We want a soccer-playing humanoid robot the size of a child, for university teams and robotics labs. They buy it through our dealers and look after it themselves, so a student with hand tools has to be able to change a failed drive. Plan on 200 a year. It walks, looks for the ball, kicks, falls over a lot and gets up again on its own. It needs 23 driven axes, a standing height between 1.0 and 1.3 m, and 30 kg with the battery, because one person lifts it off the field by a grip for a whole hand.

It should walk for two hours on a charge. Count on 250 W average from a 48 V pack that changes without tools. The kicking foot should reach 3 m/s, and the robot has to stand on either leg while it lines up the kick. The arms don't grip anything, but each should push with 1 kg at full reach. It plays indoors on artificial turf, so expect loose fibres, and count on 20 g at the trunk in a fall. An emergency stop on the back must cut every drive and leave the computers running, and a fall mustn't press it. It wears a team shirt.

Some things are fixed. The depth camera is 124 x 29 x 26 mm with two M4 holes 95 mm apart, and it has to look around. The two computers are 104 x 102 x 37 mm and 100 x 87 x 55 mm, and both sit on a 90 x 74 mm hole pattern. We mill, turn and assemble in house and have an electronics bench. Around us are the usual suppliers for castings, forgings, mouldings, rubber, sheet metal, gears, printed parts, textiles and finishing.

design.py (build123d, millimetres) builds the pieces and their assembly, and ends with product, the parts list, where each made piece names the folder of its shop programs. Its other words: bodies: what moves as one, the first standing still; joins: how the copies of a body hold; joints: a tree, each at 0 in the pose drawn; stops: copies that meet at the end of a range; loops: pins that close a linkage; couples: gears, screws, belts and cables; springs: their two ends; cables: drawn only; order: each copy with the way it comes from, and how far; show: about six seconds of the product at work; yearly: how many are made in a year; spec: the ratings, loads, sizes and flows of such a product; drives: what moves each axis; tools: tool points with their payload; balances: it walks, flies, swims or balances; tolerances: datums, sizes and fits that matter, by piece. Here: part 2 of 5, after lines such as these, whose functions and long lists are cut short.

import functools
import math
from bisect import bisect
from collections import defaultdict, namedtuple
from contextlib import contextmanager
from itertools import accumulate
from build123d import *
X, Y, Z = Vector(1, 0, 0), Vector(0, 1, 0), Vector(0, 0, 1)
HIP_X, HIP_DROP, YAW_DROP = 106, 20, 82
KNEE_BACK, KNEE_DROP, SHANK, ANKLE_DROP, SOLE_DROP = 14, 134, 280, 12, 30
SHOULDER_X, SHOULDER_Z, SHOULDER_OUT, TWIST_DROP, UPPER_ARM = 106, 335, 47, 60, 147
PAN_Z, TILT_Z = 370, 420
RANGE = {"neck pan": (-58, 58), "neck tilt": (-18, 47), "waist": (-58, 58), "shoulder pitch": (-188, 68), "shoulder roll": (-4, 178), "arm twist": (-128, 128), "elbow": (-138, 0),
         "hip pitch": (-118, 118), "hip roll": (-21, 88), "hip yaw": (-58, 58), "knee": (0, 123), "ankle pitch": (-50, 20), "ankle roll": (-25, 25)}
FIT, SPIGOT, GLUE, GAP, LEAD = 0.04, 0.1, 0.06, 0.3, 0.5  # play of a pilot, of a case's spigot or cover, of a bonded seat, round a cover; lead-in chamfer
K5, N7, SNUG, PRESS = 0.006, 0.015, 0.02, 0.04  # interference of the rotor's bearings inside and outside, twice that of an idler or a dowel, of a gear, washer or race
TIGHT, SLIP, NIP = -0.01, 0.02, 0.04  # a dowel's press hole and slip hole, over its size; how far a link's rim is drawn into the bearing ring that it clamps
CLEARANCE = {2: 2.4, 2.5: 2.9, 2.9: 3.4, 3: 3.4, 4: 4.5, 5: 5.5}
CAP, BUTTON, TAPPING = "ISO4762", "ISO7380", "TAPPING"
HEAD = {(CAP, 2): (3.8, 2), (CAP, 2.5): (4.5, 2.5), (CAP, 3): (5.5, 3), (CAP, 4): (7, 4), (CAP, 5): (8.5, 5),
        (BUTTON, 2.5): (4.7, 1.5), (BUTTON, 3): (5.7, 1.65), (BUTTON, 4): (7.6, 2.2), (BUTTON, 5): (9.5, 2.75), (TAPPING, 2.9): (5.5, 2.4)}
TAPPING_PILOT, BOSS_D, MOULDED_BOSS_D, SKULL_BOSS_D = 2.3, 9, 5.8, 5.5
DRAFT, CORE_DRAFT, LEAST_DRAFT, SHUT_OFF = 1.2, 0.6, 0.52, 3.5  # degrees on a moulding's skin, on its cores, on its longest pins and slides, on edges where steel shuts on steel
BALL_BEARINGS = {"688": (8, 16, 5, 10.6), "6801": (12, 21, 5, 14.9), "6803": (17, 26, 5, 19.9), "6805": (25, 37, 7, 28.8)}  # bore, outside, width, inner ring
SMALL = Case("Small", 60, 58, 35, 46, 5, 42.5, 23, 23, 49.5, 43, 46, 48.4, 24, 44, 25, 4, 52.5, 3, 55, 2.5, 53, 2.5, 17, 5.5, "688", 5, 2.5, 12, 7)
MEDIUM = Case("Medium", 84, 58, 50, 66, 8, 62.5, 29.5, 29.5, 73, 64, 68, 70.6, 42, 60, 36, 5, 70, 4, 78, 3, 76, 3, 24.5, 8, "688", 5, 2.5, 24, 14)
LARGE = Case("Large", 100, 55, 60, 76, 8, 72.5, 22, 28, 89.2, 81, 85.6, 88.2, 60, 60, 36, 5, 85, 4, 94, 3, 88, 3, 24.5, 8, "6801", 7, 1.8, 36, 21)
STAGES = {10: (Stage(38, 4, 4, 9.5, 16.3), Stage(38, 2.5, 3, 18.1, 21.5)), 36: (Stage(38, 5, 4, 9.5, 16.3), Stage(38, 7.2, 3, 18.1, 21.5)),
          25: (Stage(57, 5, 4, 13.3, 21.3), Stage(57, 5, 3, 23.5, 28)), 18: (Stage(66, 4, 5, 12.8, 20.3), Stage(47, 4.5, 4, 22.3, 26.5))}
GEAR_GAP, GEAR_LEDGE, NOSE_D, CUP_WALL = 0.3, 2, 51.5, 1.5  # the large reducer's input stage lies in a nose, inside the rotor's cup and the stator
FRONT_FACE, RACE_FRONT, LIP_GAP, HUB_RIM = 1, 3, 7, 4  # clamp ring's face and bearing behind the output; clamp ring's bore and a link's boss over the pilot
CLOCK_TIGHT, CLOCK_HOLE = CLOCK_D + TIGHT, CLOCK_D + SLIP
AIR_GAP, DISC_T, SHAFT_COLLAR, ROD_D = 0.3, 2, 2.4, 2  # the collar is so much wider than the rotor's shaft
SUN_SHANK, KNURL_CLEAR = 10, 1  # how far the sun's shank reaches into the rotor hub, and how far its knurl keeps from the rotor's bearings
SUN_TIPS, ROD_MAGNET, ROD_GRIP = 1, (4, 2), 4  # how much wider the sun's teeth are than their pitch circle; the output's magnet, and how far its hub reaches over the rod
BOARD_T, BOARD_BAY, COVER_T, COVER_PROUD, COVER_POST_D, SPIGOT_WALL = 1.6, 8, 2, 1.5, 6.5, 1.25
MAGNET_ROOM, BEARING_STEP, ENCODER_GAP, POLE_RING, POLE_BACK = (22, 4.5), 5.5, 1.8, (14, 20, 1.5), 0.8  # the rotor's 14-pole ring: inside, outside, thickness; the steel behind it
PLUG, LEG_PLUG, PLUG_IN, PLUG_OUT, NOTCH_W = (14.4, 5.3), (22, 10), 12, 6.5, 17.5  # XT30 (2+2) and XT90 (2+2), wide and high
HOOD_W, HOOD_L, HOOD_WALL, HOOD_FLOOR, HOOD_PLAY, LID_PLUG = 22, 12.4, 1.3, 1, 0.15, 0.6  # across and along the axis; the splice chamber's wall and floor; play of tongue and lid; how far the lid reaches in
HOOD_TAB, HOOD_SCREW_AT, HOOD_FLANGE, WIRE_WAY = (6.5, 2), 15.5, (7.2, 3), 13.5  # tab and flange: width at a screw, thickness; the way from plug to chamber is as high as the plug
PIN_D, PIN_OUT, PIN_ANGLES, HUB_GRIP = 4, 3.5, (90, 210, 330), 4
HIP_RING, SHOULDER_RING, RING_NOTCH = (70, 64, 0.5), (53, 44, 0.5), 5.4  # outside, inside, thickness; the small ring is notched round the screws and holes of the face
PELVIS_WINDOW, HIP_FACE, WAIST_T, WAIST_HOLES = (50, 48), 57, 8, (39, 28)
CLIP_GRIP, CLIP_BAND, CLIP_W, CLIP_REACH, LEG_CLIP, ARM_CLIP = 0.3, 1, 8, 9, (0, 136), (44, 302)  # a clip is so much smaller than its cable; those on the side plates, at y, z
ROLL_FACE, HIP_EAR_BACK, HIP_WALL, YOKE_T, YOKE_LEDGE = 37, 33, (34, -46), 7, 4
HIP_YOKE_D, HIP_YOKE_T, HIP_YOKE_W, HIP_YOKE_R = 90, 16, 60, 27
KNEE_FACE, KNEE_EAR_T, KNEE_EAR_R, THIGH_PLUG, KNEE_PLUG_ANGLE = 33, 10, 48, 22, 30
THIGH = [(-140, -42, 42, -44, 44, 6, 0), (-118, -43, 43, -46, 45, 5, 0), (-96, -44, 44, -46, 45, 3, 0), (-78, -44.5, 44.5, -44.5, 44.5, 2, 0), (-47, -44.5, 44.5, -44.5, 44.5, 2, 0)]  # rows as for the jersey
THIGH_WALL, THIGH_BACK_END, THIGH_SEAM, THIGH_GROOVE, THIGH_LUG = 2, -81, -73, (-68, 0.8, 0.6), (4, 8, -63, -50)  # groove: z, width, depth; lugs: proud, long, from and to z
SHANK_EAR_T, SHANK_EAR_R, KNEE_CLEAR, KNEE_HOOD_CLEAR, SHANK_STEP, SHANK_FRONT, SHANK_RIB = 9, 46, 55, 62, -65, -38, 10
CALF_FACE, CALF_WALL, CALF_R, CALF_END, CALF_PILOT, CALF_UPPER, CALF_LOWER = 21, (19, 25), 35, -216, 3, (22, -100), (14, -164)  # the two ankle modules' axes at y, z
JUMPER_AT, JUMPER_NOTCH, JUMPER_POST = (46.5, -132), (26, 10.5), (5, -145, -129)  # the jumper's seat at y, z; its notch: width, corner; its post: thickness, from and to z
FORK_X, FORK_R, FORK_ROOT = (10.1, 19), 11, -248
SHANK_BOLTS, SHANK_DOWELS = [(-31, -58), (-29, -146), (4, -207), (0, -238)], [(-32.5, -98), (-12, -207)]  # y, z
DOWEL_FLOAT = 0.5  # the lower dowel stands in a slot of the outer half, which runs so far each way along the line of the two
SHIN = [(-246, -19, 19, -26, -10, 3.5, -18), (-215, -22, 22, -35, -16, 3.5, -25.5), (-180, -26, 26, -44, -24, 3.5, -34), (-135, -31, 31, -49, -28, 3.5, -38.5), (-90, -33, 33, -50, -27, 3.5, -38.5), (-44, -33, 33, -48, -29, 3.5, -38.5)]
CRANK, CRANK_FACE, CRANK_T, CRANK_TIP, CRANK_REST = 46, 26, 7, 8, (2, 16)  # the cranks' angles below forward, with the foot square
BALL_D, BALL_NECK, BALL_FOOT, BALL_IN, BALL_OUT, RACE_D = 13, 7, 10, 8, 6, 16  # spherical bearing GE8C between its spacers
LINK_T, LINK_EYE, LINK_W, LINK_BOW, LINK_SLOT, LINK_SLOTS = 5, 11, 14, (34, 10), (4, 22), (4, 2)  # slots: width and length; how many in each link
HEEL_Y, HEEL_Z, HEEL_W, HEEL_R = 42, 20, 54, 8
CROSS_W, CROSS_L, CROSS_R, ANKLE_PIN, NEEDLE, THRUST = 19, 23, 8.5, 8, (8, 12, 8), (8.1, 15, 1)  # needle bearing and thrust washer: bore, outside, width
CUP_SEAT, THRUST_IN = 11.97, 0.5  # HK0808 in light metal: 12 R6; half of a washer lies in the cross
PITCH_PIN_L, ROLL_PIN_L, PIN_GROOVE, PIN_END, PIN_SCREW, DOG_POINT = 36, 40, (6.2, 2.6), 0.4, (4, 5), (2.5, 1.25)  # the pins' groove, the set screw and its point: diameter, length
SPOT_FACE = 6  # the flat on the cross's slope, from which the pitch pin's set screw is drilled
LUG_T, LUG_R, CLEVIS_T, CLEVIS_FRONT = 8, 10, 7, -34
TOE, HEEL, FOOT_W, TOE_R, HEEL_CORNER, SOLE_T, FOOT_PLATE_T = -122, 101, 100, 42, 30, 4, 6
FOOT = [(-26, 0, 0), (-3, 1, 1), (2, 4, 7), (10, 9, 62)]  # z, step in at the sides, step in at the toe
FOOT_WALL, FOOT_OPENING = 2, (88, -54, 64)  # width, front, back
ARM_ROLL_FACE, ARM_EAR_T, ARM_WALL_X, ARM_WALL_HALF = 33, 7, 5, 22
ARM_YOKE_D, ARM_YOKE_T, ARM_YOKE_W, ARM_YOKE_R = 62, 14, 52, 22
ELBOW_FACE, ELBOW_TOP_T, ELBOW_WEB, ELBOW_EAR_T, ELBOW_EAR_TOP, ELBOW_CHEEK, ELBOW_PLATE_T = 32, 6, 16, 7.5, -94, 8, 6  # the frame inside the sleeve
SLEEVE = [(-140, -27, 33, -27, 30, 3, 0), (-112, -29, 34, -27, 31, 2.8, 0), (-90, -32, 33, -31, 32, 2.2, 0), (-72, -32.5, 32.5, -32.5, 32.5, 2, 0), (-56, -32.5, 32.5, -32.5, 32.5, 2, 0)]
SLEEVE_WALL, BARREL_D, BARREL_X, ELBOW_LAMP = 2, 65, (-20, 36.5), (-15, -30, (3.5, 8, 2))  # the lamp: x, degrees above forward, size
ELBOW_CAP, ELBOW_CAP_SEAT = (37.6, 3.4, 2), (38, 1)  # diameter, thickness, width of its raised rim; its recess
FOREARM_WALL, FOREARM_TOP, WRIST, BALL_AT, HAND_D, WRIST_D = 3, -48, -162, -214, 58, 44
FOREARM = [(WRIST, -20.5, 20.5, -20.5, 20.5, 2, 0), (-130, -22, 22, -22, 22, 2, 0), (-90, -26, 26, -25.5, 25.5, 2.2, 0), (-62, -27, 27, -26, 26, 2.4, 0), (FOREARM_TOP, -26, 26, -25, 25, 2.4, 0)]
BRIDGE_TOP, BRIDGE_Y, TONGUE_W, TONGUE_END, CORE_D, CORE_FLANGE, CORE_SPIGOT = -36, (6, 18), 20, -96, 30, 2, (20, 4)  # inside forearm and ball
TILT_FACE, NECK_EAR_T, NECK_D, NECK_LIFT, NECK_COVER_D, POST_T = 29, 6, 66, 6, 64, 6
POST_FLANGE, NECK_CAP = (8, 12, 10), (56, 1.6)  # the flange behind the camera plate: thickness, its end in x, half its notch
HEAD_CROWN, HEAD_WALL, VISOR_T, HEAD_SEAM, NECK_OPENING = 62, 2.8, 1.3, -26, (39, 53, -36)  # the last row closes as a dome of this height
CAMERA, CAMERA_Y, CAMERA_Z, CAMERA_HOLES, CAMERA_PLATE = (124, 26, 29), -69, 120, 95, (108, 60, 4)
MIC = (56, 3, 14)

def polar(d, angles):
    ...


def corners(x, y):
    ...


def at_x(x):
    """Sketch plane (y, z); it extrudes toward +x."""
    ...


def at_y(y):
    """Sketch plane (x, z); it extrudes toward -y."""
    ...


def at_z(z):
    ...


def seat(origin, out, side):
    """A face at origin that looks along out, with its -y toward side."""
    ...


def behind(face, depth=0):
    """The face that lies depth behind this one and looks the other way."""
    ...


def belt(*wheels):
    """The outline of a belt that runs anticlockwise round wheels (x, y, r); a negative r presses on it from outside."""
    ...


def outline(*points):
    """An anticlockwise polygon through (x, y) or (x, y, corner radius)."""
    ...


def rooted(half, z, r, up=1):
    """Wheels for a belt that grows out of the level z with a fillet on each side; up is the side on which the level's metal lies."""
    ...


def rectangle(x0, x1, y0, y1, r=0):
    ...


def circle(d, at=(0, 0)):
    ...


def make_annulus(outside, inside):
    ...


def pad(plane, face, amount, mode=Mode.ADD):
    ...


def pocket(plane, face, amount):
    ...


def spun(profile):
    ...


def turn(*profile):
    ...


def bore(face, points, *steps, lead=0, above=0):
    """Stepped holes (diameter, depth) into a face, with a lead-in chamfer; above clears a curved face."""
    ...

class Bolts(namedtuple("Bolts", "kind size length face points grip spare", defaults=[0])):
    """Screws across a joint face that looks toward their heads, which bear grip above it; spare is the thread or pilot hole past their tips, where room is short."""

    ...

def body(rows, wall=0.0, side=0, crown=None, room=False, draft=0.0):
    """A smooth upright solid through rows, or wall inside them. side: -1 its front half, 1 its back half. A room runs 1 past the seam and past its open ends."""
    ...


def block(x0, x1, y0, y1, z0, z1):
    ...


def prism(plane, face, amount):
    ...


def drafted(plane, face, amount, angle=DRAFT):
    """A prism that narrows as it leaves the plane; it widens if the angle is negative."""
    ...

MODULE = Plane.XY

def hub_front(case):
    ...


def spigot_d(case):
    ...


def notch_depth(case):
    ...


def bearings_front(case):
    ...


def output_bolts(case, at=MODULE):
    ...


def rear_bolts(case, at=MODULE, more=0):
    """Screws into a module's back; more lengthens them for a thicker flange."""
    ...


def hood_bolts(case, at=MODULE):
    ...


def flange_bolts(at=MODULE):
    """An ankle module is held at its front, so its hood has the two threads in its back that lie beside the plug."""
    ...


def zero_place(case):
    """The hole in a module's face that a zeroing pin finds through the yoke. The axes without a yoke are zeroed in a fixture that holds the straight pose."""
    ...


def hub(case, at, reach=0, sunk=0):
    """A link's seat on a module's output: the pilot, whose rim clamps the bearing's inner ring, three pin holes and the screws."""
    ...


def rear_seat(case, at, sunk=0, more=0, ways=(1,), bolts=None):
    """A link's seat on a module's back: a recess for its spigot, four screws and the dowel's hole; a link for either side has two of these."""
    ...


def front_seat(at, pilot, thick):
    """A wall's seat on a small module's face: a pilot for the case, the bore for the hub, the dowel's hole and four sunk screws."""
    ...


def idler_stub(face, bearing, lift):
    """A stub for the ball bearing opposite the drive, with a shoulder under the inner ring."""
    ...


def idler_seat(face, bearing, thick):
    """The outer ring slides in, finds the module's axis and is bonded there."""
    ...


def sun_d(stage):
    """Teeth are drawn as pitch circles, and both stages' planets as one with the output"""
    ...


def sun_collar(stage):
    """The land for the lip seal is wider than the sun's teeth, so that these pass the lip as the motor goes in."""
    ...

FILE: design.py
def make_sun(motor):
    """Its shank is knurled, and cuts into the rotor hub; the knurl is drawn plain"""
    c, (_, first) = motor.case, STAGES[motor.ratio]
    d, collar, end, knurl = sun_d(first) - 0.2, sun_collar(first), -hub_front(c) - SUN_SHANK, KNURL_CLEAR - bearings_front(c)
    # Where it reaches into the bearings' journal, which a press would swell, the shank is a plain pilot, set with retaining compound
    tip = [(c.shank + PRESS, knurl), (c.shank - SLIP, knurl), (c.shank - SLIP, end, 0.3)] if knurl > end else [(c.shank + PRESS, end, 0.3)]
    with BuildPart() as p:
        turn((ROD_D + 0.5, -first.front, 0.3), (d, -first.front, 0.3), (d, -first.back - GEAR_GAP), (collar, -first.back - GEAR_GAP, 0.3), (collar, -hub_front(c)),
             (c.shank + PRESS, -hub_front(c)), *tip, (ROD_D + 0.5, end))
    return p.part


def make_tube(bore_d, outside, length):
    with BuildPart() as p:
        pad(Plane.XY, circle(outside), length)
        if bore_d:
            pocket(Plane.XY, circle(bore_d), length)
    return p.part


def make_ring(bore_d, outside, width):
    with BuildPart() as p:
        turn((bore_d, 0, 0.2), (outside, 0, 0.2), (outside, width, 0.2), (bore_d, width, 0.2))
    return p.part


def make_inner_ring(bearing):
    d, _, width, ring = BALL_BEARINGS[bearing]
    return make_ring(d, ring, width)


def make_outer_ring(bearing):
    _, d, width, ring = BALL_BEARINGS[bearing]
    return make_ring(ring + 0.4, d, width)


def make_encoder_ring(bearing):
    """Fourteen poles round its face, on a steel hub that shields its back. On the axis their fields cancel, so the output's chip reads only its own magnet."""
    shaft, length, (inside, outside, thick) = BALL_BEARINGS[bearing][0], BEARING_STEP - ENCODER_GAP, POLE_RING
    with BuildPart() as p:
        turn((inside, 0), (outside, 0), (outside, thick + POLE_BACK), (shaft + SHAFT_COLLAR, thick + POLE_BACK), (shaft + SHAFT_COLLAR, length), (shaft + GLUE, length), (shaft + GLUE, thick), (inside, thick))
    return p.part


def make_output_magnet():
    """Its hub is bonded on the carrier's rod with retaining compound, once the rod has passed through the sun."""
    d, thick = ROD_MAGNET
    with BuildPart() as p:
        turn((0, 0), (d, 0), (d, thick + ROD_GRIP), (ROD_D + GLUE, thick + ROD_GRIP, 0.3), (ROD_D + GLUE, thick), (0, thick))
    return p.part


def make_bus_plug(size):
    """A through-hole board socket with two anchor legs, drawn as one with its keyed plug"""
    wide, high = size
    with BuildPart() as p:
        pad(at_y(PLUG_IN), outline((-wide / 2, 0), (wide / 2, 0), (wide / 2, high, 2), (-wide / 2, high, 0.5)), PLUG_IN + PLUG_OUT)
    return p.part


def hood_rim(hood):
    return hood.case.d / 2 + hood.lift + hood.cable / 2 + LID_PLUG


def hood_middle(hood):
    return hood.back + HOOD_L / 2 - hood.case.length


def hood_window(play=0.7):
    """What a cover leaves open for a hood, across the module and from its back."""
    return HOOD_W / 2 + play, HOOD_SCREW_AT + HOOD_TAB[0] / 2 + play


def hood_plan(inward=0):
    return rectangle(inward - HOOD_W / 2, HOOD_W / 2 - inward, inward - HOOD_L / 2, HOOD_L / 2 - inward, 0.5)


def lid_face(hood, at=MODULE):
    return Plane(at.location * seat((0, -hood_rim(hood), hood_middle(hood)), -Y, -Z).location)


def make_hood(hood):
    """The grip of a module's plug. Its tongue fills the notch, so the case takes every tug, and it is screwed on, which keeps the plug in.
    The plug's tails come up into an open chamber, where the branch is laid in, spliced and potted; it turns the cables along the limb."""
    c, (wide, high), (tab, tab_t), (ear, flange_t) = hood.case, PLUG, HOOD_TAB, HOOD_FLANGE
    r, half, rim, back, lane = c.d / 2, HOOD_W / 2, hood_rim(hood), at_z(-c.length), hood.cable / 2 + 0.1
    way, middle, plug = r + hood.lift, hood_middle(hood), BOARD_BAY - BOARD_T - c.length
    with BuildPart() as p:
        pad(lid_face(hood), hood_plan(), r - 3 - rim)
        if not hood.flanged:
            pad(at_y(1 - r), belt((0, HOOD_SCREW_AT - c.length, tab / 2), (-tab / 2, middle, 0), (tab / 2, middle, 0)), tab_t + 1)
        pocket(back.offset(hood.back), circle(c.d), c.length)
        if hood.flanged:
            (x, y), _ = flange_bolts().points
            pad(back, belt((x, y, ear / 2), (-half, -way, 0), (half, -way, 0), (-x, y, ear / 2)) - circle(spigot_d(c) + 2 * HOOD_PLAY), -flange_t)
            flange_bolts().clear()
        else:
            hood_bolts(c).under(0.5).clear()
        start = max(hood.back, 0)
        pad(back.offset(start), rectangle(HOOD_PLAY - NOTCH_W / 2, NOTCH_W / 2 - HOOD_PLAY, -r - HOOD_FLOOR, -c.board_d / 2 - 0.8), notch_depth(c) - HOOD_PLAY - start)  # the tongue
        for width, reach in ((wide + 0.1, c.board_d / 2 + PLUG_OUT), (WIRE_WAY, way)):  # the plug's seat, and the way for its tails
            pocket(at_y(0), rectangle(-width / 2, width / 2, plug - high - 0.05, plug + 0.05), reach)
        pocket(lid_face(hood), hood_plan(HOOD_WALL), r + HOOD_FLOOR - rim)  # the chamber
        aside = hood.apart / 2
        if hood.along:  # slots, open toward the lid, in which the cables lie
            for x in (-aside, aside):
                pocket(back, belt((x, -way, lane), (x, -rim, lane)), c.length)
        else:
            pocket(at_x(-half), rectangle(-rim - lane, lane - way, middle - aside - lane, middle + aside + lane, lane - 0.05), HOOD_W)
    return p.part


def make_hood_lid():
    """It is pressed into the wet potting, and shuts the cables in."""
    with BuildPart() as p:
        pad(Plane.XY, hood_plan(), HOOD_WALL)
        chamfer(p.faces().sort_by(Axis.Z)[-1].edges(), 0.4)
        pad(Plane.XY, hood_plan(HOOD_WALL + HOOD_PLAY), -LID_PLUG)
    return p.part


def make_screw(kind, size, length):
    d, high = HEAD[kind, size]
    crown = [(d, high, size / 12)] if kind == CAP else [(d, 0.2 * high), (0.85 * d, 0.65 * high), (0.62 * d, high)]
    with BuildPart() as p:
        turn((0, -length), (size, -length, size / 10), (size, 0), (d, 0), *crown, (0, high))
        with BuildSketch(at_z(high)):
            RegularPolygon(size * (0.4 if kind == CAP else 0.3), 6, major_radius=False)
        extrude(amount=-0.55 * high, mode=Mode.SUBTRACT)
    return p.part


def make_set_screw(size, length):
    dog, long = DOG_POINT
    with BuildPart() as p:
        turn((0, -length), (dog, -length), (dog, long - length), (size, long - length, size / 10), (size, 0), (0, 0))
        with BuildSketch():
            RegularPolygon(size / 4, 6, major_radius=False)
        extrude(amount=-size / 2, mode=Mode.SUBTRACT)
    return p.part


def make_dowel(d, length):
    with BuildPart() as p:
        turn((0, 0), (d, 0, 0.4), (d, length, 0.4), (0, length))
    return p.part


# ================================================================ Legs
HIP_PITCH_AT = seat((HIP_FACE - HIP_X, 0, 0), X, Y)  # in the hip bracket's frame
HIP_ROLL_AT = seat((0, -ROLL_FACE, 0), -Y, Z)  # in the yoke's frame
HIP_YAW_AT = seat((0, 0, 0), Z, Y)  # in the thigh's frame
KNEE_AT = seat((KNEE_FACE, 0, 0), X, (0, math.cos(math.radians(KNEE_PLUG_ANGLE)), math.sin(math.radians(KNEE_PLUG_ANGLE))))  # in the shank's frame
CALF_AT = (seat((CALF_FACE, *CALF_UPPER), X, Y), seat((-CALF_FACE, *CALF_LOWER), -X, Y))
KNEE = Vector(0, KNEE_BACK, -KNEE_DROP)
Yoke = namedtuple("Yoke", "case bearing half drop d thick width r screw spread dowel dowel_spread clip_drop")
HIP_YOKE = Yoke(MEDIUM, "6803", ROLL_FACE, YAW_DROP, HIP_YOKE_D, HIP_YOKE_T, HIP_YOKE_W, HIP_YOKE_R, 5, 13.5, 4, 23, 23)
ARM_YOKE = Yoke(SMALL, "6801", ARM_ROLL_FACE, TWIST_DROP, ARM_YOKE_D, ARM_YOKE_T, ARM_YOKE_W, ARM_YOKE_R, 4, 14, 3, 21.5, 20)
YOKE_DOWEL_LENGTH = 16


def moved(face, by):
    return Plane(Pos(Vector(by)) * face.location)


def make_hip_bracket():
    roll, wall = moved(HIP_ROLL_AT, -Z * HIP_DROP), HIP_FACE - HIP_X
    top, low = HIP_WALL
    r, ear = MEDIUM.d / 2, MEDIUM.length - ROLL_FACE
    with BuildPart() as p:
        pad(at_y(HIP_EAR_BACK), outline((wall, low), (wall + 20, low), (wall + 20, 6), (wall + 7, top), (wall, top)), 2 * HIP_EAR_BACK)
        pocket(at_y(ear), circle(MEDIUM.d + 2 * GAP, (0, -HIP_DROP)), 2 * HIP_EAR_BACK)  # the cradle
        pad(at_y(HIP_EAR_BACK), belt((0, -HIP_DROP, r), (wall + 7, top, 0), (wall, top, 0), (wall, low, 0)), HIP_EAR_BACK - ear)
        pad(at_x(wall), outline((-HIP_EAR_BACK, low, 24), (-8, low), (-8, low - 30), (HIP_EAR_BACK, low - 30), (HIP_EAR_BACK, top + 5), (-8, top + 5), (-8, top), (-HIP_EAR_BACK, top, 24)), 2 * MEDIUM.d, Mode.INTERSECT)
        hub(LARGE, HIP_PITCH_AT, sunk=16)
        rear_seat(MEDIUM, roll, sunk=HIP_EAR_BACK - ear - rear_bolts(MEDIUM).grip)
        bore(roll.offset(-MEDIUM.length), [(0, 0)], (MEDIUM.board_d - 6, HIP_EAR_BACK - ear - 5))  # lightening
        idler_stub(seat((0, HIP_EAR_BACK, -HIP_DROP), Y, Z), HIP_YOKE.bearing, ROLL_FACE - HIP_EAR_BACK)
    return p.part


def yoke_bolts(yoke, way):
    face = seat((0, way * yoke.half, (yoke.thick + YOKE_LEDGE) / 2 - yoke.drop), Y * way, Z)
    return Bolts(BUTTON, yoke.screw, 2 * yoke.screw + 2, face, [(-yoke.spread, 0), (yoke.spread, 0)], 4)


def yoke_dowels(yoke):
    """Two dowels beside each plate's screws locate it and carry the roll torque"""
    return [(-yoke.dowel_spread, 0), (yoke.dowel_spread, 0)]


def clip_face(screw_at, out, toward):
    """A cable clip's seat, under its cable, which lies toward this side of the screw."""
    return seat(Vector(screw_at) + Vector(toward) * CLIP_REACH, out, toward)


def clip_bolts(face=Plane.XY):
    return Bolts(BUTTON, 3, 8, face, [(0, CLIP_REACH)], 2 * CLIP_BAND)


def yoke_clip(yoke):
    return clip_face((0, yoke.half + YOKE_T, -yoke.clip_drop), Y, -X)


def make_yoke_base(yoke):
    half, at, to_well = yoke.width / 2, seat((0, 0, -yoke.drop), Z, Y), yoke.half - 10
    with BuildPart() as p:
        pad(at_z(-yoke.drop), belt((half - 6, 6 - yoke.half - YOKE_T, 6), (yoke.d / 2 - 24, 0, 24), (half - 6, yoke.half + YOKE_T - 6, 6), (6 - half, yoke.half + YOKE_T - 6, 6), (24 - yoke.d / 2, 0, 24), (6 - half, 6 - yoke.half - YOKE_T, 6)), yoke.thick)
        for way in (-1, 1):  # a ledge for each plate
            pocket(yoke_bolts(yoke, way).face, rectangle(-yoke.d, yoke.d, -yoke.thick, (yoke.thick - YOKE_LEDGE) / 2), YOKE_T)
            yoke_bolts(yoke, way).tap(through=to_well * (yoke is HIP_YOKE))  # the hip's threads run through into the well
            bore(yoke_bolts(yoke, way).face, yoke_dowels(yoke), (yoke.dowel + TIGHT, to_well))
        well, end = yoke.case.out_circle / 2 + 6, yoke.d / 2 - 4
        pocket(at.offset(HUB_GRIP), belt((well - end, 0, well), (end - well, 0, well)), yoke.thick)  # lightening
        hub(yoke.case, at)
    return p.part


def make_yoke_plate(yoke, way):
    """The front plate (way -1) sits on the roll module's output, the rear plate (way 1) on the idler bearing."""
    foot, half, face = YOKE_LEDGE - yoke.drop, yoke.width / 2, seat((0, way * yoke.half, 0), Y * way, Z)
    with BuildPart() as p:
        pad(at_y(way * yoke.half), belt((0, 0, yoke.r), (2 - half, foot + 2, 2), (half - 2, foot + 2, 2)), -way * YOKE_T)
        chamfer(p.faces().sort_by(Axis.Y)[0 if way < 0 else -1].edges(), 1.5)
        if way < 0:
            hub(yoke.case, face, sunk=YOKE_T - HUB_GRIP)
            bore(face.offset(YOKE_T), [(0, 0)], (yoke.case.out_circle - 14, 2), lead=LEAD)
            bore(face.offset(YOKE_T), [zero_place(yoke.case)], (CLOCK_HOLE, YOKE_T))  # for the zeroing pin
        else:
            idler_seat(behind(face), yoke.bearing, YOKE_T)
            clip_bolts(yoke_clip(yoke)).tap(through=YOKE_T)
        if yoke is HIP_YOKE:
            pocket(face, rectangle(8 - half, half - 8, yoke.r + 5, -foot - yoke.thick, 7), YOKE_T - 3)  # lightening
        yoke_bolts(yoke, way).clear(YOKE_T - 4)
        bore(yoke_bolts(yoke, way).face.offset(YOKE_T), yoke_dowels(yoke), (yoke.dowel + SLIP, YOKE_T))
    return p.part


def thigh_cover_bolts(way):
    return Bolts(BUTTON, 3, 8, seat((0, way * (MEDIUM.d / 2 - 1), THIGH_SEAM - 1), Y * way, Z), [(-7, 0), (7, 0)], 2.5)


def thigh_side_bolts(way):
    """Two more screws in each cover, square to the frame's rim; the rear cover's inner one also holds a cable clip."""
    outs = [Vector(x, way * y, 0) for x, y in polar(2, (45, 135) if way < 0 else (15, 165))]
    return [Bolts(BUTTON, 3, 10 if way > 0 else 8, seat(out * MEDIUM.d / 2 + Z * (THIGH_SEAM - 1), out, Z), [(0, 0)], 3 if way > 0 else 1.2) for out in outs]


THIGH_CLIP = clip_face((face := thigh_side_bolts(1)[1].face.offset(3)).origin, face.z_dir, face.z_dir.cross(Z))
LUG_BOLTS = Bolts(TAPPING, 2.9, 13, seat((0, 0, sum(THIGH_LUG[2:]) / 2), -Y, Z), [(way * (THIGH[-1][2] + THIGH_LUG[0] - 3.5), 0) for way in (-1, 1)], THIGH_LUG[1] - 2)


def make_thigh_frame():
    knee, top = moved(KNEE_AT, KNEE), -MEDIUM.length
    ear = KNEE_FACE - LARGE.length - KNEE_EAR_T
    with BuildPart() as p:
        pad(at_z(top), circle(MEDIUM.d - FIT), -THIGH_PLUG)
        rim, nose = (KNEE_BACK, -KNEE_DROP, KNEE_EAR_R), knee.from_local_coords((0, LARGE.d / 2 - 10))  # the nose takes the dowel
        pad(at_x(ear), belt(rim, (nose.Y, nose.Z, 10), rim, *rooted(26, top - THIGH_PLUG, 3.2)), KNEE_EAR_T)
        rear_seat(MEDIUM, HIP_YAW_AT, more=THIGH_PLUG - 4)
        pocket(at_z(top), circle(MEDIUM.board_d - 1), 5 - THIGH_PLUG)  # lightening
        bore(knee.offset(-LARGE.length), [(0, 0)], (LARGE.board_d - 4, KNEE_EAR_T - 4.5))
        rear_seat(LARGE, knee, sunk=KNEE_EAR_T - rear_bolts(LARGE).grip)
        idler_stub(seat((ear, KNEE_BACK, -KNEE_DROP), -X, Z), "6805", KNEE_FACE + ear)
        for way in (-1, 1):
            thigh_cover_bolts(way).tap(above=1)
            for bolts in thigh_side_bolts(way):
                bolts.tap()
    return p.part


def make_thigh_cover(way):
    (proud, long, low, high), (groove_z, groove, deep), r = THIGH_LUG, THIGH_GROOVE, THIGH[-1][2]
    half, reach = hood_window()
    screws = [thigh_cover_bolts(way), *thigh_side_bolts(way)]
    with BuildPart() as p:
        add(body(THIGH, side=way))
        add(body(THIGH, THIGH_WALL, way, room=True).cut(*(boss for bolts in screws for boss in bolts.under(1).bosses(BOSS_D, 5))), mode=Mode.SUBTRACT)
        pocket(at_z(groove_z), make_annulus(2 * r + 4, 2 * (r - deep)), groove)
        for bolts in thigh_side_bolts(way) * (way > 0):  # flat seats for the screws and the clip
            add(bolts.bosses(BOSS_D - 1, bolts.grip))
        for side in (-1, 1):  # the lugs that join the two covers
            pad(at_y(0), rectangle(*sorted((side * (r - 3), side * (r + proud))), low, high, 2), -way * long)
        pocket(at_z(THIGH[-1][0] + 1), circle(MEDIUM.d + 0.1), -40)
        pocket(at_x(-KNEE_FACE), circle(LARGE.d + 1, (KNEE_BACK, -KNEE_DROP)), 2 * KNEE_FACE)
        for side in (-1, 1):  # room for the shank's ears
            pocket(at_x(side * (KNEE_FACE - 0.7)), circle(2 * SHANK_EAR_R + 3, (KNEE_BACK, -KNEE_DROP)), side * 20)
        if way > 0:
            pocket(at_z(THIGH_BACK_END), circle(2 * LARGE.d), -LARGE.d)
            pocket(at_y(MEDIUM.d), rectangle(-half, half, -MEDIUM.length - 1, reach - MEDIUM.length, 2), MEDIUM.d / 2 + 10)
            LUG_BOLTS.tap()
        else:
            LUG_BOLTS.clear(long)
        for bolts in screws:
            bolts.under(1).clear(4 * (bolts.grip < 3))
    return p.part


SHANK_JOINT = Bolts(CAP, 4, 16, at_x(0), SHANK_BOLTS, 8)
DOWEL = (4, 12)


def shin_bolts(*ways):
    return Bolts(BUTTON, 3, 10, at_y(SHANK_FRONT), [(12 * way, z) for way in ways for z in (-76, -120)], 4.5)

def shank_outline():
    return belt((0, -SHANK, FORK_R), (70, -232, -52), (*CALF_LOWER, CALF_R), (*CALF_UPPER, CALF_R), (23, SHANK_STEP + 4.1, -4), (30, -42, 0), (SHANK_FRONT, -30, 0), (SHANK_FRONT, -135, 0), (-33.5, -180, 0))


def knee_ear(grow=0):
    return belt((0, 0, SHANK_EAR_R + grow), (SHANK_FRONT + 6, SHANK_STEP + 6, 6 + grow), (12, SHANK_STEP + 6, 6 + grow))


SHANK_CLIP = clip_face((-KNEE_FACE - SHANK_EAR_T, 0, SHANK_STEP + 7), -X, Z)
JUMPER_CLIP = seat((-CLIP_W / 2 - 1, *JUMPER_AT), Y, Z)


def make_shank_half(way):
    """The outer half (way 1) carries the knee's hub and the upper ankle module; the inner half the idler bearing and the lower module."""
    ear_out, (wall_in, wall_out) = KNEE_FACE + SHANK_EAR_T, CALF_WALL
    rib, (own, other), (y, z) = SHANK_FRONT + SHANK_RIB, CALF_AT[::way], (CALF_UPPER, CALF_LOWER)[way < 0]
    channel = outline((70, -198), (70, -20), (-10, -20), (-24, -50, 8), (-24, -68, 8), (rib + 1, -76, 8), (rib + 1, -128, 8), (-22, -138, 8), (-22, -154, 8), (-31, -163, 8), (-25, -198, 12))
    (lane_y, lane_z), (notch, corner), (post_t, *post_z) = JUMPER_AT, JUMPER_NOTCH, JUMPER_POST
    collar = circle(SMALL.d + 6, (y, z)) if way > 0 else belt((y, z, SMALL.d / 2 + 3), (y - 20, -200, 0), (y + 40, -200, 0), (lane_y, lane_z, 2 * post_t))  # it deepens the module's pilot
    floor = channel - collar
    with BuildPart() as p:
        pad(at_x(0), shank_outline(), way * wall_out)
        pad(at_x(way * wall_in), knee_ear(), way * (ear_out - wall_in))
        pocket(at_x(0), circle(2 * KNEE_CLEAR), way * KNEE_FACE)
        pocket(at_x(0), channel, way * (CALF_FACE - FRONT_FACE - CALF_PILOT))
        pocket(at_x(0), floor, way * wall_in)
        pocket(at_x(0), outline((-16, -232, 5), (12, -232, 5), (17, -213, 5), (-21, -213, 5)), way * (FORK_X[1] - 3))  # lightening
        pocket(at_x(way * wall_in), belt((-20, -82, 6), (-20, -124, 6)), way * (wall_out - wall_in))
        pocket(at_x(0), rectangle(lane_y, lane_y + 2 * notch, lane_z - notch / 2, lane_z + notch / 2, corner), way * wall_out)  # the jumper between the modules crosses inside the calf's outline
        pocket(at_x(way * FORK_X[1]), rectangle(-50, 50, -SHANK - 20, CALF_END), way * wall_out)
        pocket(at_x(0), rectangle(-50, 50, -SHANK - 20, FORK_ROOT), way * FORK_X[0])
        front_seat(own, CALF_PILOT, wall_out - CALF_FACE + FRONT_FACE)
        bore(at_x(way * wall_out) if way > 0 else behind(at_x(-wall_out)), [(way * other.origin.Y, other.origin.Z)], (SMALL.d + 0.6, wall_out))
        face = seat((way * ear_out, 0, 0), X * way, Z)
        if way > 0:
            hub(LARGE, KNEE_AT, sunk=SHANK_EAR_T - HUB_GRIP)
            bore(face, [(0, 0)], (LARGE.out_circle - 14, 5), lead=LEAD)
            SHANK_JOINT.clear(ear_out)
        else:
            idler_seat(behind(face, SHANK_EAR_T), "6805", SHANK_EAR_T)
            SHANK_JOINT.tap()
            clip_bolts(SHANK_CLIP).tap()
            pad(at_x(0), rectangle(lane_y - post_t, lane_y, *post_z, 2), -wall_in)
            clip_bolts(JUMPER_CLIP).tap(through=post_t)
            pocket(at_x(0), circle(2 * KNEE_HOOD_CLEAR) & outline((-36, -40), (-13, -70), (70, -70), (70, 0)), KNEE_FACE - LARGE.length - LEAD)  # the knee's hood passes here at a full fold
        pocket(face, make_annulus(2 * SHANK_EAR_R - 10, 54 if way > 0 else 46), -5.5)
        parting, deep = behind(at_x(0)) if way > 0 else at_x(0), DOWEL[1] / 2 + 1
        upper, lower = (Vector(-way * y, z) for y, z in SHANK_DOWELS)
        if way > 0:  # the upper dowel locates this half, the lower one only keeps it from turning
            bore(parting, [upper], (DOWEL[0] + SLIP, deep), lead=0.3)
            ends = [lower + (upper - lower).normalized() * DOWEL_FLOAT * k for k in (-1, 1)]
            pocket(parting, belt(*((end.X, end.Y, (DOWEL[0] + SLIP) / 2) for end in ends)), -deep)
            chamfer(p.edges(Select.LAST).group_by(Axis.X)[0], 0.3)
        else:
            bore(parting, [upper, lower], (DOWEL[0], deep), lead=0.3)
        bore(seat((way * FORK_X[1], 0, -SHANK), X * way, Z), [(0, 0)], (CUP_SEAT, FORK_X[1]))
        bore(seat((way * FORK_X[0], 0, -SHANK), -X * way, Z), [(0, 0)], (CUP_SEAT, 1), lead=0.3)
        shin_bolts(way).tap()
    return p.part


def make_shin_cover():
    with BuildPart() as p:
        add(body(SHIN, side=-1))
        add((body(SHIN, 2.2, -1, room=True) & block(-50, 50, -60, 0, SHIN[0][0] + 2, SHIN[-1][0] - 2)).cut(*shin_bolts(-1, 1).bosses(BOSS_D + 1, 15)), mode=Mode.SUBTRACT)
        add(shin_bolts(-1, 1).bosses(BOSS_D, 2))
        pocket(at_x(-KNEE_FACE - 5), circle(2 * KNEE_CLEAR), 2 * KNEE_FACE + 10)
        pocket(moved(at_x(-KNEE_FACE), -Y * GAP), shank_outline() & rectangle(-60, 60, -SHANK, -135), 2 * KNEE_FACE)
        for way in (-1, 1):  # room for the ears and the lower crank
            pocket(at_x(way * (CALF_WALL[0] - GAP)), knee_ear(GAP), way * KNEE_FACE)
            pocket(at_x(way * (CRANK_FACE - 0.6)), circle(2 * (CRANK + CRANK_TIP + 1), CALF_LOWER), way * 10)
        shin_bolts(-1, 1).clear(12)
    return p.part


def ball_bolts(face):
    return Bolts(BUTTON, 5, 20, face, [(0, 0)], BALL_IN + BALL_OUT)


CRANK_TOP = CRANK_FACE + CRANK_T - CALF_FACE
CRANK_PIN = Plane((0, -CRANK, CRANK_TOP))


def make_crank():
    with BuildPart() as p:
        pad(at_z(CRANK_TOP), belt((0, 0, (SMALL.pilot + HUB_RIM + 1) / 2), (0, -CRANK, CRANK_TIP)), -CRANK_T)
        hub(SMALL, MODULE, reach=CRANK_TOP - CRANK_T, sunk=CRANK_TOP - HUB_GRIP)
        ball_bolts(CRANK_PIN).tap(through=CRANK_T)
    return p.part


def crank_ball(k, angle):
    """The centre of the ball on the upper (0) or lower (1) crank, in the shank's frame."""
    at, a = CALF_AT[k], math.radians(angle)
    return at.origin + at.z_dir * (CRANK_TOP + BALL_IN) - Vector(0, math.cos(a), math.sin(a)) * CRANK


HEEL_PINS = [seat((way * HEEL_W / 2, HEEL_Y, HEEL_Z), X * way, Z) for way in (1, -1)]
HEEL_BALLS = [face.offset(BALL_IN).origin for face in HEEL_PINS]
LINK_LENGTH = [round((crank_ball(k, CRANK_REST[k]) - HEEL_BALLS[k] + Z * (SHANK + ANKLE_DROP)).length) for k in (0, 1)]


def make_ankle_link(k):
    """Bowed forward, so that the long link passes round the lower module."""
    length = LINK_LENGTH[k]
    with BuildPart() as p:
        with BuildSketch(at_z(-LINK_T / 2)) as plan:
            with BuildLine():
                bow = ThreePointArc((0, 0), (length / 2, LINK_BOW[k]), (length, 0))
            SlotArc(bow, LINK_W)
            with Locations((0, 0), (length, 0)):
                Circle(LINK_EYE)
            fillet([v for v in plan.vertices() if LINK_EYE / 2 < v.X < length - LINK_EYE / 2 or v.Y > LINK_EYE / 2], 10)
        extrude(amount=LINK_T)
        wide, long = LINK_SLOT
        with BuildSketch(at_z(-LINK_T / 2)):
            for n in range(LINK_SLOTS[k]):
                middle, half = 0.5 + (n + 0.5 - LINK_SLOTS[k] / 2) * (long + 8) / bow.length, (long - wide) / 2 / bow.length
                SlotArc(bow.trim(middle - half, middle + half), wide)
        extrude(amount=LINK_T, mode=Mode.SUBTRACT)
        bore(at_z(LINK_T / 2), [(0, 0), (length, 0)], (RACE_D - PRESS, LINK_T), lead=0.3)
    return p.part


def make_ball():
    with BuildPart() as p:
        Sphere(BALL_D / 2)
        turn((0, -BALL_IN), (BALL_FOOT, -BALL_IN), (BALL_FOOT, 0.5 - BALL_IN), (BALL_NECK, 2.5 - BALL_IN), (BALL_NECK, BALL_OUT), (0, BALL_OUT))
        pocket(at_z(-BALL_IN), circle(5.05), 2 * BALL_IN)
    return p.part


def make_ball_race():
    with BuildPart() as p:
        Cylinder(RACE_D / 2, LINK_T)
        Sphere(BALL_D / 2 + 0.03, mode=Mode.SUBTRACT)
    return p.part


CROSS_FACES = [*(seat((way * CROSS_W / 2, 0, 0), X * way, Z) for way in (-1, 1)), *(seat((0, way * CROSS_L / 2, -ANKLE_DROP), Y * way, Z) for way in (-1, 1))]


def pin_screw_faces(side=1):
    """Where the set screws' points meet the groove's floor in the pitch and the roll pin; one cross serves both legs."""
    return seat((0, -PIN_GROOVE[0] / 2, 0), -Y, Z), seat((side * PIN_GROOVE[0] / 2, 0, -ANKLE_DROP), X * side, Z)


def make_ankle_pin(length):
    """Hardened and ground, as the needles' race. The set screw's point stands in its groove, so it can't walk out even if the screw has lost its grip."""
    (root, wide), half = PIN_GROOVE, length / 2
    with BuildPart() as p:
        turn((0, -half), (ANKLE_PIN, -half, PIN_END), (ANKLE_PIN, -wide / 2), (root, -wide / 2), (root, wide / 2), (ANKLE_PIN, wide / 2), (ANKLE_PIN, half, PIN_END), (0, half))
    return p.part


def make_ankle_cross():
    """Its pins slide in and are locked by dog-point set screws, with thread locker; its recesses hold the thrust washers."""
    with BuildPart() as p:
        pad(at_x(-CROSS_W / 2), belt((0, 0, CROSS_R), (-CROSS_L / 2, -3.5, 0), (-CROSS_L / 2, -ANKLE_DROP - CROSS_R, 0), (CROSS_L / 2, -ANKLE_DROP - CROSS_R, 0), (CROSS_L / 2, -3.5, 0)), CROSS_W)
        pad(at_y(CROSS_L), belt((0, -ANKLE_DROP, CROSS_R), (CROSS_W / 2, -CROSS_R, 0), (CROSS_W / 2, CROSS_R + 1, 0), (-CROSS_W / 2, CROSS_R + 1, 0), (-CROSS_W / 2, -CROSS_R, 0)), 2 * CROSS_L, Mode.INTERSECT)
        for face in CROSS_FACES:
            bore(face, [(0, 0)], (THRUST[1] - PRESS, THRUST_IN), (ANKLE_PIN + SLIP, CROSS_L))
        pocket(pin_screw_faces()[0].offset(PIN_SCREW[1]), circle(SPOT_FACE), CROSS_R)
        for face in pin_screw_faces():
            bore(face.offset(CROSS_R), [(0, 0)], (PIN_SCREW[0], CROSS_R))
    return p.part


FOOT_TOP = SOLE_T + FOOT_PLATE_T - SOLE_DROP
LUG_IN = CROSS_L / 2 + THRUST[2] - THRUST_IN + 0.1
CLEVIS_BOLTS = Bolts(BUTTON, 5, 10, seat((0, 0, FOOT_TOP), -Z, -Y), [(x, y) for x in (-19, 19) for y in (CLEVIS_FRONT + 7, HEEL_Y - 16)], 3)
FOOT_COVER_BOLTS = Bolts(TAPPING, 2.9, 9.5, CLEVIS_BOLTS.face, [(x, y) for x in (-30, 30) for y in (TOE + 40, HEEL - 22)], 3)


def make_ankle_clevis():
    with BuildPart() as p:
        pad(at_z(FOOT_TOP), outline((-HEEL_W / 2, CLEVIS_FRONT, 6), (HEEL_W / 2, CLEVIS_FRONT, 6), (HEEL_W / 2, HEEL_Y + HEEL_R), (-HEEL_W / 2, HEEL_Y + HEEL_R)), CLEVIS_T)
        for y in (-LUG_IN, LUG_IN + LUG_T):
            pad(at_y(y), belt((0, 0, LUG_R), (-LUG_R, FOOT_TOP, 0), (LUG_R, FOOT_TOP, 0)), LUG_T)
        pad(at_x(-HEEL_W / 2), belt((HEEL_Y, HEEL_Z, HEEL_R), (HEEL_Y - HEEL_R, FOOT_TOP, 0), (HEEL_Y + HEEL_R, FOOT_TOP, 0)), HEEL_W)
        pocket(at_y(HEEL_Y + HEEL_R), rectangle(-14, 14, FOOT_TOP + CLEVIS_T, HEEL_Z + 20, 6), 2 * HEEL_R)
        bore(at_y(-LUG_IN - LUG_T), [(0, 0)], (CUP_SEAT, 2 * (LUG_IN + LUG_T)), lead=0.3)
        for face in HEEL_PINS:
            ball_bolts(face).tap()
        CLEVIS_BOLTS.tap(through=CLEVIS_T)
    return p.part


def foot_corners(inward=0, toe=None):
    half, front = FOOT_W / 2 - inward, TOE + (inward if toe is None else toe)
    return (-half, front, TOE_R - inward), (half, front, TOE_R - inward), (half - 3, HEEL - inward, HEEL_CORNER - inward), (3 - half, HEEL - inward, HEEL_CORNER - inward)


def footprint(inward=0, toe=None):
    return outline(*foot_corners(inward, toe))


def make_foot_plate():
    with BuildPart() as p:
        pad(at_z(FOOT_TOP), footprint(FOOT_WALL + 1.2), -FOOT_PLATE_T)
        for y0, y1 in ((TOE + 14, CLEVIS_FRONT - 8), (HEEL_Y + HEEL_R + 6, HEEL - 12)):
            pocket(at_z(FOOT_TOP), rectangle(-24, 24, y0, y1, 9), -3)
        for way in (-1, 1):
            pocket(at_z(FOOT_TOP), rectangle(*sorted((way * (HEEL_W / 2 + 1), way * (FOOT_W / 2 - 9))), TOE + 48, HEEL - 30, 6.2), -3)
        CLEVIS_BOLTS.clear(FOOT_PLATE_T - CLEVIS_BOLTS.grip)
        FOOT_COVER_BOLTS.clear(FOOT_PLATE_T - FOOT_COVER_BOLTS.grip)
    return p.part


def foot_body(wall):
    """The foot's outside, or what lies wall inside it."""
    return Solid.make_loft([(at_z(z - wall * (0.4 if k == 1 else 1)) * footprint(side + wall, toe + wall)).outer_wire() for k, (z, side, toe) in enumerate(FOOT)], ruled=True)


def foot_opening():
    wide, front, back = FOOT_OPENING
    return drafted(at_z(-4), rectangle(-wide / 2, wide / 2, front, back, 12), 30)


def make_foot_cover():
    with BuildPart() as p:
        add(foot_body(0))
        add(foot_body(FOOT_WALL).cut(*FOOT_COVER_BOLTS.bosses(MOULDED_BOSS_D, -40, CORE_DRAFT)), mode=Mode.SUBTRACT)
        add(foot_opening(), mode=Mode.SUBTRACT)
        FOOT_COVER_BOLTS.tap()
    return p.part


SOLE_HOLES = [(bolts.points, 2 * bolts.size + 1.2) for bolts in (CLEVIS_BOLTS, FOOT_COVER_BOLTS)]  # the screws come out through these


def make_sole():
    with BuildPart() as p:
        pad(Plane.XY, footprint(), SOLE_T)
        for points, d in SOLE_HOLES:
            bore(at_z(SOLE_T), points, (d, SOLE_T))
    return p.part


# ================================================================ Arms
SHOULDER_AT = seat((0, 0, 0), X, -Y)  # in the shoulder bracket's frame
ARM_ROLL_AT = seat((0, -ARM_ROLL_FACE, 0), -Y, Z)  # in the yoke's frame
TWIST_AT = seat((0, 0, 0), Z, Y)  # in the upper arm's frame
ELBOW_AT = seat((-ELBOW_FACE, 0, 0), -X, Y)  # in the forearm's frame
SLEEVE_BOLTS = Bolts(TAPPING, 2.9, 25, seat((0, -ELBOW_WEB / 2, 0), Y, -Z), [(-12, -80), (12, -104)], ELBOW_WEB + 2.5)
TONGUE_BOLTS = Bolts(BUTTON, 5, 12, seat((0, BRIDGE_Y[1], 0), Y, -Z), [(0, FOREARM_TOP - 14), (0, TONGUE_END + 10)], 3)
TONGUE_SIDE_BOLTS = [Bolts(BUTTON, 3, 10, seat((way * TONGUE_W / 2, sum(BRIDGE_Y) / 2, FOREARM_TOP - 8), X * way, Z), [(0, 0)], 4.5) for way in (-1, 1)]
WRIST_BOLT = Bolts(CAP, 5, 16, seat((0, 0, WRIST + CORE_SPIGOT[1]), -Z, Y), [(0, 0)], 8)
INSERT = (6, 9)


def make_shoulder_bracket():
    roll, r = moved(ARM_ROLL_AT, X * SHOULDER_OUT), SMALL.d / 2
    ear, half = SMALL.length - ARM_ROLL_FACE, ARM_WALL_HALF
    with BuildPart() as p:
        pad(at_x(ARM_WALL_X), outline((-half, -half, half - 1), (ear + ARM_EAR_T, -half), (ear + ARM_EAR_T, half), (-half, half, half - 1)), SHOULDER_OUT - r + 3)
        pocket(at_y(ear), circle(SMALL.d + 2 * GAP, (SHOULDER_OUT, 0)), SMALL.length)
        pad(at_y(ear), belt((SHOULDER_OUT, 0, r), (ARM_WALL_X, half, 0), (ARM_WALL_X, -half, 0)), -ARM_EAR_T)
        hub(SMALL, SHOULDER_AT, reach=ARM_WALL_X, sunk=SHOULDER_OUT - r + 4)
        rear_seat(SMALL, roll, sunk=ARM_EAR_T - rear_bolts(SMALL).grip, ways=(1, -1))
        idler_stub(seat((SHOULDER_OUT, ear + ARM_EAR_T, 0), Y, Z), ARM_YOKE.bearing, ARM_ROLL_FACE - ear - ARM_EAR_T)
    return p.part


def make_shoulder_ring():
    outside, inside, thick = SHOULDER_RING
    with BuildPart() as p:
        pad(Plane.XY, make_annulus(outside, inside), thick)
        bore(at_z(thick), polar(SMALL.clamp_circle, range(0, 360, 30)), (RING_NOTCH, thick))
    return p.part


def elbow_ear(grow=0):
    half, top = ELBOW_WEB / 2 + grow, ELBOW_EAR_TOP + grow
    return belt((0, -UPPER_ARM, SMALL.d / 2 + grow), (half + 8, top - 2, -8), (half, top, 0), (-half, top, 0), (-half - 8, top - 2, -8))


def make_elbow_frame():
    elbow, top, r = moved(ELBOW_AT, -Z * UPPER_ARM), -SMALL.length, SMALL.d / 2
    ear, half = SMALL.length - ELBOW_FACE, ELBOW_WEB / 2
    cheek = (elbow_ear() & rectangle(-r, r, 24 - UPPER_ARM, 0)) - circle(SMALL.d + 2, (0, -UPPER_ARM))
    with BuildPart() as p:
        pad(at_z(top), circle(SMALL.d - FIT), -ELBOW_TOP_T)
        pad(at_y(half), rectangle(-20, ear + 1, r + 1 - UPPER_ARM, top - 1), ELBOW_WEB)
        pad(at_x(ear), elbow_ear(), ELBOW_EAR_T)
        pad(at_x(ear), cheek, -ELBOW_CHEEK)  # it carries the ear into the web
        pocket(at_y(half), belt((8, -80, 7), (-8, -101, 7)), ELBOW_WEB)
        rear_seat(SMALL, TWIST_AT, more=ELBOW_TOP_T - 4, ways=(1, -1))
        rear_seat(SMALL, elbow, sunk=ELBOW_EAR_T - rear_bolts(SMALL).grip, ways=(1, -1))
        bore(SLEEVE_BOLTS.face.offset(ELBOW_WEB), SLEEVE_BOLTS.points, (CLEARANCE[3], ELBOW_WEB))
    return p.part


LAMP_AT = Plane(Pos(ELBOW_LAMP[0], 0, -UPPER_ARM) * Rot(-ELBOW_LAMP[1], 0, 0) * at_y(-BARREL_D / 2).location)


def make_arm_cover(way):
    """The sleeve over the upper arm, which runs into the elbow's barrel and flares over its ear; way -1 is the front half."""
    axis, (x0, x1), ear = moved(at_x(0), -Z * UPPER_ARM), BARREL_X, SMALL.length - ELBOW_FACE
    half, (window, reach) = block(-50, 50, min(0, 50 * way), max(0, 50 * way), -200, 0), hood_window()
    posts = SLEEVE_BOLTS._replace(face=SLEEVE_BOLTS.face.offset(ELBOW_WEB * (way > 0))).bosses(BOSS_D + 1, way * 30)
    flare = prism(at_x(ear - ELBOW_CHEEK - 2), belt((0, -UPPER_ARM, BARREL_D / 2), (0, ELBOW_EAR_TOP - 8, 14)), x1 - ear + ELBOW_CHEEK + 2)
    flare = flare.fillet(2.5, flare.faces().sort_by(Axis.X)[-1].edges())
    with BuildPart() as p:
        add(body(SLEEVE, side=way))
        add((axis.location * spun([(0, x0), (BARREL_D, x0), (BARREL_D, ear), (0, ear)])).fuse(flare) & half)
        add(body(SLEEVE, SLEEVE_WALL, way, room=True).cut(*posts), mode=Mode.SUBTRACT)
        pocket(axis.offset(-ELBOW_FACE - 5), circle(SMALL.d + 2 * GAP), ELBOW_FACE + 5 + ear)
        pocket(at_x(ear - ELBOW_CHEEK - GAP), elbow_ear(LEAD), ELBOW_CHEEK + ELBOW_EAR_T + 2 * GAP)
        pocket(at_z(SLEEVE[-1][0] + 1), circle(SMALL.d + 2 * GAP), -10)
        pocket(axis.offset(ELBOW_LAMP[0] - 0.8), circle(SMALL.d + 2.6), 1.6)  # a groove for the lamp's lead
        if way > 0:
            SLEEVE_BOLTS.clear(30)
            pocket(at_y(SMALL.d), rectangle(-window - 8, window + 8, -SMALL.length - 1, 0), SMALL.d / 2 + 10)
            pocket(at_y(SMALL.d), rectangle(ear - reach, ear + 1, -UPPER_ARM - window, -UPPER_ARM + window, 2), SMALL.d / 2 + 5)
        else:
            SLEEVE_BOLTS.tap()
            wide, high, _ = ELBOW_LAMP[2]
            pocket(LAMP_AT.offset(1), rectangle(-wide / 2 - 0.1, wide / 2 + 0.1, -high / 2 - 0.1, high / 2 + 0.1, 1), -5)
    return p.part


def make_forearm_bracket():
    x, (y0, y1), low = -ELBOW_FACE - ELBOW_PLATE_T, BRIDGE_Y, FOREARM_TOP + 0.5
    with BuildPart() as p:
        pad(at_x(x), belt((0, 0, SMALL.d / 2 - 1), (4 - y1, low + 4, 4), (y1, low, 0)), ELBOW_PLATE_T)
        pad(at_x(x), rectangle(y0, y1, low, BRIDGE_TOP), TONGUE_W / 2 - x)
        pad(at_x(-TONGUE_W / 2), outline((y0, TONGUE_END, 2), (y1, TONGUE_END, 2), (y1, low), (y0, low)), TONGUE_W)
        chamfer(p.faces().sort_by(Axis.X)[0].edges(), 1.5)
        bore(ELBOW_AT.offset(ELBOW_PLATE_T), [(0, 0)], ELBOW_CAP_SEAT)
        hub(SMALL, ELBOW_AT, sunk=ELBOW_PLATE_T - HUB_GRIP)
        TONGUE_BOLTS.tap(through=y1 - y0)
        for bolts in TONGUE_SIDE_BOLTS:
            bolts.tap()
    return p.part


def make_elbow_cap():
    """It hides the screws of the forearm's hub."""
    (d, thick, rim), heads = ELBOW_CAP, output_bolts(SMALL)
    with BuildPart() as p:
        turn((0, 0), (d, 0), (d, thick, 0.8), (0, thick))
        bore(at_z(thick), [(0, 0)], (d - 2 * rim - 2, 0.6), lead=0.4)
        bore(behind(Plane.XY), [(0, 0)], (SMALL.out_circle + HEAD[heads.kind, heads.size][0] + 1, 1.5))
    return p.part


def make_forearm():
    y0, y1 = BRIDGE_Y
    scoop = lambda more: Rot(-RANGE["elbow"][0], 0, 0) * prism(at_z(0), rectangle(-35 - more, 37 + more, -34.5 - more, 34.5 + more, 30 + more), 120)  # it lets the elbow fold fully
    socket = block(-TONGUE_W / 2 - 3, TONGUE_W / 2 + 3, y0 - 3, 30, TONGUE_END + 2, 0)
    bosses = [boss for bolts in TONGUE_SIDE_BOLTS for boss in bolts.bosses(BOSS_D + 2, 20)]
    with BuildPart() as p:
        add(body(FOREARM))
        add((body(FOREARM, FOREARM_WALL, room=True) & block(-30, 30, -30, 30, WRIST + 17, FOREARM_TOP - FOREARM_WALL)).cut(socket, scoop(FOREARM_WALL), *bosses), mode=Mode.SUBTRACT)
        pocket(at_z(FOREARM_TOP), rectangle(-TONGUE_W / 2 - GAP / 2, TONGUE_W / 2 + GAP / 2, y0 - 2 * GAP, y1), TONGUE_END - FOREARM_TOP - 1)
        add(scoop(0), mode=Mode.SUBTRACT)
        bore(behind(at_z(WRIST)), [(0, 0)], (CORE_SPIGOT[0], CORE_SPIGOT[1]), (INSERT[0], 20), lead=LEAD)
        TONGUE_BOLTS.clear(10)
        for bolts in TONGUE_SIDE_BOLTS:
            bolts.clear(15)
    return p.part


def wrist_profile():
    spigot, deep = CORE_SPIGOT
    floor, flange = WRIST + deep - WRIST_BOLT.grip, WRIST - CORE_FLANGE
    return [(CLEARANCE[5], WRIST + deep), (spigot - 0.5, WRIST + deep, LEAD), (spigot - 0.5, WRIST), (WRIST_D, WRIST, 0.3), (WRIST_D, flange, 0.3), (CORE_D - GLUE, flange),
            (CORE_D - GLUE, BALL_AT, LEAD), (CORE_D - 6, BALL_AT), (CORE_D - 6, floor), (CLEARANCE[5], floor)]


def make_insert():
    with BuildPart() as p:
        pad(behind(Plane.XY), make_annulus(INSERT[0], WRIST_BOLT.size), INSERT[1])
    return p.part


def make_wrist_core():
    with BuildPart() as p:
        turn(*wrist_profile())
    return p.part


def make_ball_end():
    top, r = WRIST - CORE_FLANGE, HAND_D / 2
    with BuildPart() as p:
        with BuildSketch(Plane.XZ):
            with BuildLine():
                neck = (r * math.cos(math.radians(36)), BALL_AT + r * math.sin(math.radians(36)))
                ball = RadiusArc((0, BALL_AT - r), neck, -r)
                waist = TangentArc(neck, (WRIST_D / 2 - 2, top - 22), tangent=ball % 1)
                Polyline(waist @ 1, (WRIST_D / 2 - 1.5, top - 6), (WRIST_D / 2, top - 3), (WRIST_D / 2, top), (CORE_D / 2, top), (CORE_D / 2, BALL_AT - 2))
                RadiusArc((CORE_D / 2, BALL_AT - 2), (0, BALL_AT - 2 - CORE_D / 2), CORE_D / 2)
                Line((0, BALL_AT - 2 - CORE_D / 2), (0, BALL_AT - r))
            make_face()
        revolve(axis=Axis.Z)
    return p.part


# ================================================================ Neck and head
PAN_AT = seat((0, 0, 0), Z, Y)  # in the neck's frame
TILT_AT = seat((-TILT_FACE, 0, 0), -X, Y)  # in the head's frame
PLATE_BACK = CAMERA_Y + CAMERA_PLATE[2]
POST_X = (6 - TILT_FACE, POST_FLANGE[1] - 6)
POST_BOLTS = Bolts(BUTTON, 4, 12, at_y(PLATE_BACK), [(x, CAMERA_Z + z) for x in POST_X for z in (-21, 21)], CAMERA_PLATE[2])
POST_DOWELS, POST_DOWEL = [(sum(POST_X) / 2, z) for _, z in POST_BOLTS.points[:2]], (3, 10)
POST_CLIP = clip_face((-TILT_FACE, -12, 66), X, -Z)
CAMERA_BOLTS = Bolts(BUTTON, 4, 8, seat((0, CAMERA_Y, CAMERA_Z), Y, -Z), [(x * CAMERA_HOLES / 2, 0) for x in (-1, 1)], CAMERA_PLATE[2])  # depth camera: two M4 holes 95 apart
FACE_BOLTS = Bolts(TAPPING, 2.9, 13, CAMERA_BOLTS.face, corners(44, 23), CAMERA_PLATE[2])
SKULL_BOLTS = Bolts(TAPPING, 2.9, 13, seat((0, HEAD_SEAM, 0), Y, -Z), [(-50, 64), (50, 64), (0, 181)], 3)
MIC_BOLTS = Bolts(CAP, 2, 6, seat((8, PLATE_BACK, CAMERA_Z), Y, -Z), [(-24, 0), (24, 0)], MIC[1])


def make_neck_bracket():
    rise, r = TILT_Z - PAN_Z, SMALL.d / 2
    tilt, ear = moved(TILT_AT, Z * rise), SMALL.length - TILT_FACE
    with BuildPart() as p:
        pad(at_z(NECK_LIFT), belt((0, 0, NECK_D / 2), (ear + NECK_EAR_T, -20, 0), (ear + NECK_EAR_T, 20, 0)), rise - r - NECK_LIFT - 1)
        pad(at_x(ear), belt((0, rise, r), *rooted(19, rise - r - 1, 3.2, -1)), NECK_EAR_T)
        pocket(at_z(NECK_LIFT), make_annulus(NECK_D - 6, SMALL.pilot + HUB_RIM), 9)  # lightening
        hub(SMALL, PAN_AT, reach=NECK_LIFT, sunk=rise - r)
        rear_seat(SMALL, tilt, sunk=NECK_EAR_T - rear_bolts(SMALL).grip)
    return p.part


def make_neck_cover():
    """A smooth sleeve over the tilt module, shut in between the bracket's ear and the head post; its skirt stands on the bracket."""
    foot, length, (window, reach) = -SMALL.d / 2 - 0.8, SMALL.length - 2 * GAP, hood_window()
    with BuildPart() as p:
        pad(at_x(GAP - TILT_FACE), belt((0, 0, NECK_COVER_D / 2), (-18, foot, 0), (18, foot, 0)), length)
        chamfer(p.faces().filter_by(Axis.X).edges().filter_by(GeomType.CIRCLE), 0.8)
        pocket(at_x(-TILT_FACE), circle(SMALL.d + 0.5) + rectangle(-9, 9, foot, 0), SMALL.length)
        pocket(at_y(SMALL.d), rectangle(TILT_FACE - reach, SMALL.length, -window, window, 2), SMALL.d)
    return p.part


def make_head_post():
    thick, end, notch = POST_FLANGE
    with BuildPart() as p:
        pad(at_x(-TILT_FACE), belt((0, 0, SMALL.d / 2 - 0.5), (40, 70, -38), (-30, CAMERA_Z + 8, 14), (PLATE_BACK + thick, CAMERA_Z + 28, 0), (PLATE_BACK, CAMERA_Z + 28, 0), (PLATE_BACK, CAMERA_Z - 28, 0), (-56, 52, -30)), -POST_T)
        for way in (-1, 1):  # the flange's two arms, above and below the microphones
            pad(at_x(-TILT_FACE), rectangle(PLATE_BACK, PLATE_BACK + thick, *sorted((CAMERA_Z + way * notch, CAMERA_Z + way * 28))), end + TILT_FACE)
        pocket(at_x(-TILT_FACE), belt((-22, 92, 6), (-36, CAMERA_Z, 10)), -POST_T)
        hub(SMALL, TILT_AT, sunk=POST_T - HUB_GRIP)
        POST_BOLTS.tap(through=thick)
        bore(POST_BOLTS.face, POST_DOWELS, (POST_DOWEL[0] + TIGHT, thick))
        clip_bolts(POST_CLIP).tap(through=POST_T)
    return p.part


def make_neck_cap():
    """It hides the screws of the head post's hub."""
    d, thick = NECK_CAP
    with BuildPart() as p:
        turn((0, 0), (d, 0), (d, thick, 0.8), (0, thick))
        bore(behind(Plane.XY), [(0, 0)], (SMALL.out_circle + 10, 0.5))
    return p.part

def make_camera_plate():
    width, high, thick = CAMERA_PLATE
    with BuildPart() as p:
        pad(at_y(PLATE_BACK), rectangle(-width / 2, width / 2, CAMERA_Z - high / 2, CAMERA_Z + high / 2, 7), thick)
        pocket(at_y(PLATE_BACK), belt((21, CAMERA_Z + 15, 6), (29, CAMERA_Z + 15, 6)), thick)  # for the camera's plug
        bore(POST_BOLTS.face.offset(thick), POST_DOWELS, (POST_DOWEL[0] + SLIP, thick))
        for bolts in (POST_BOLTS, CAMERA_BOLTS, FACE_BOLTS):
            bolts.clear()
        MIC_BOLTS.tap(through=thick)
    return p.part
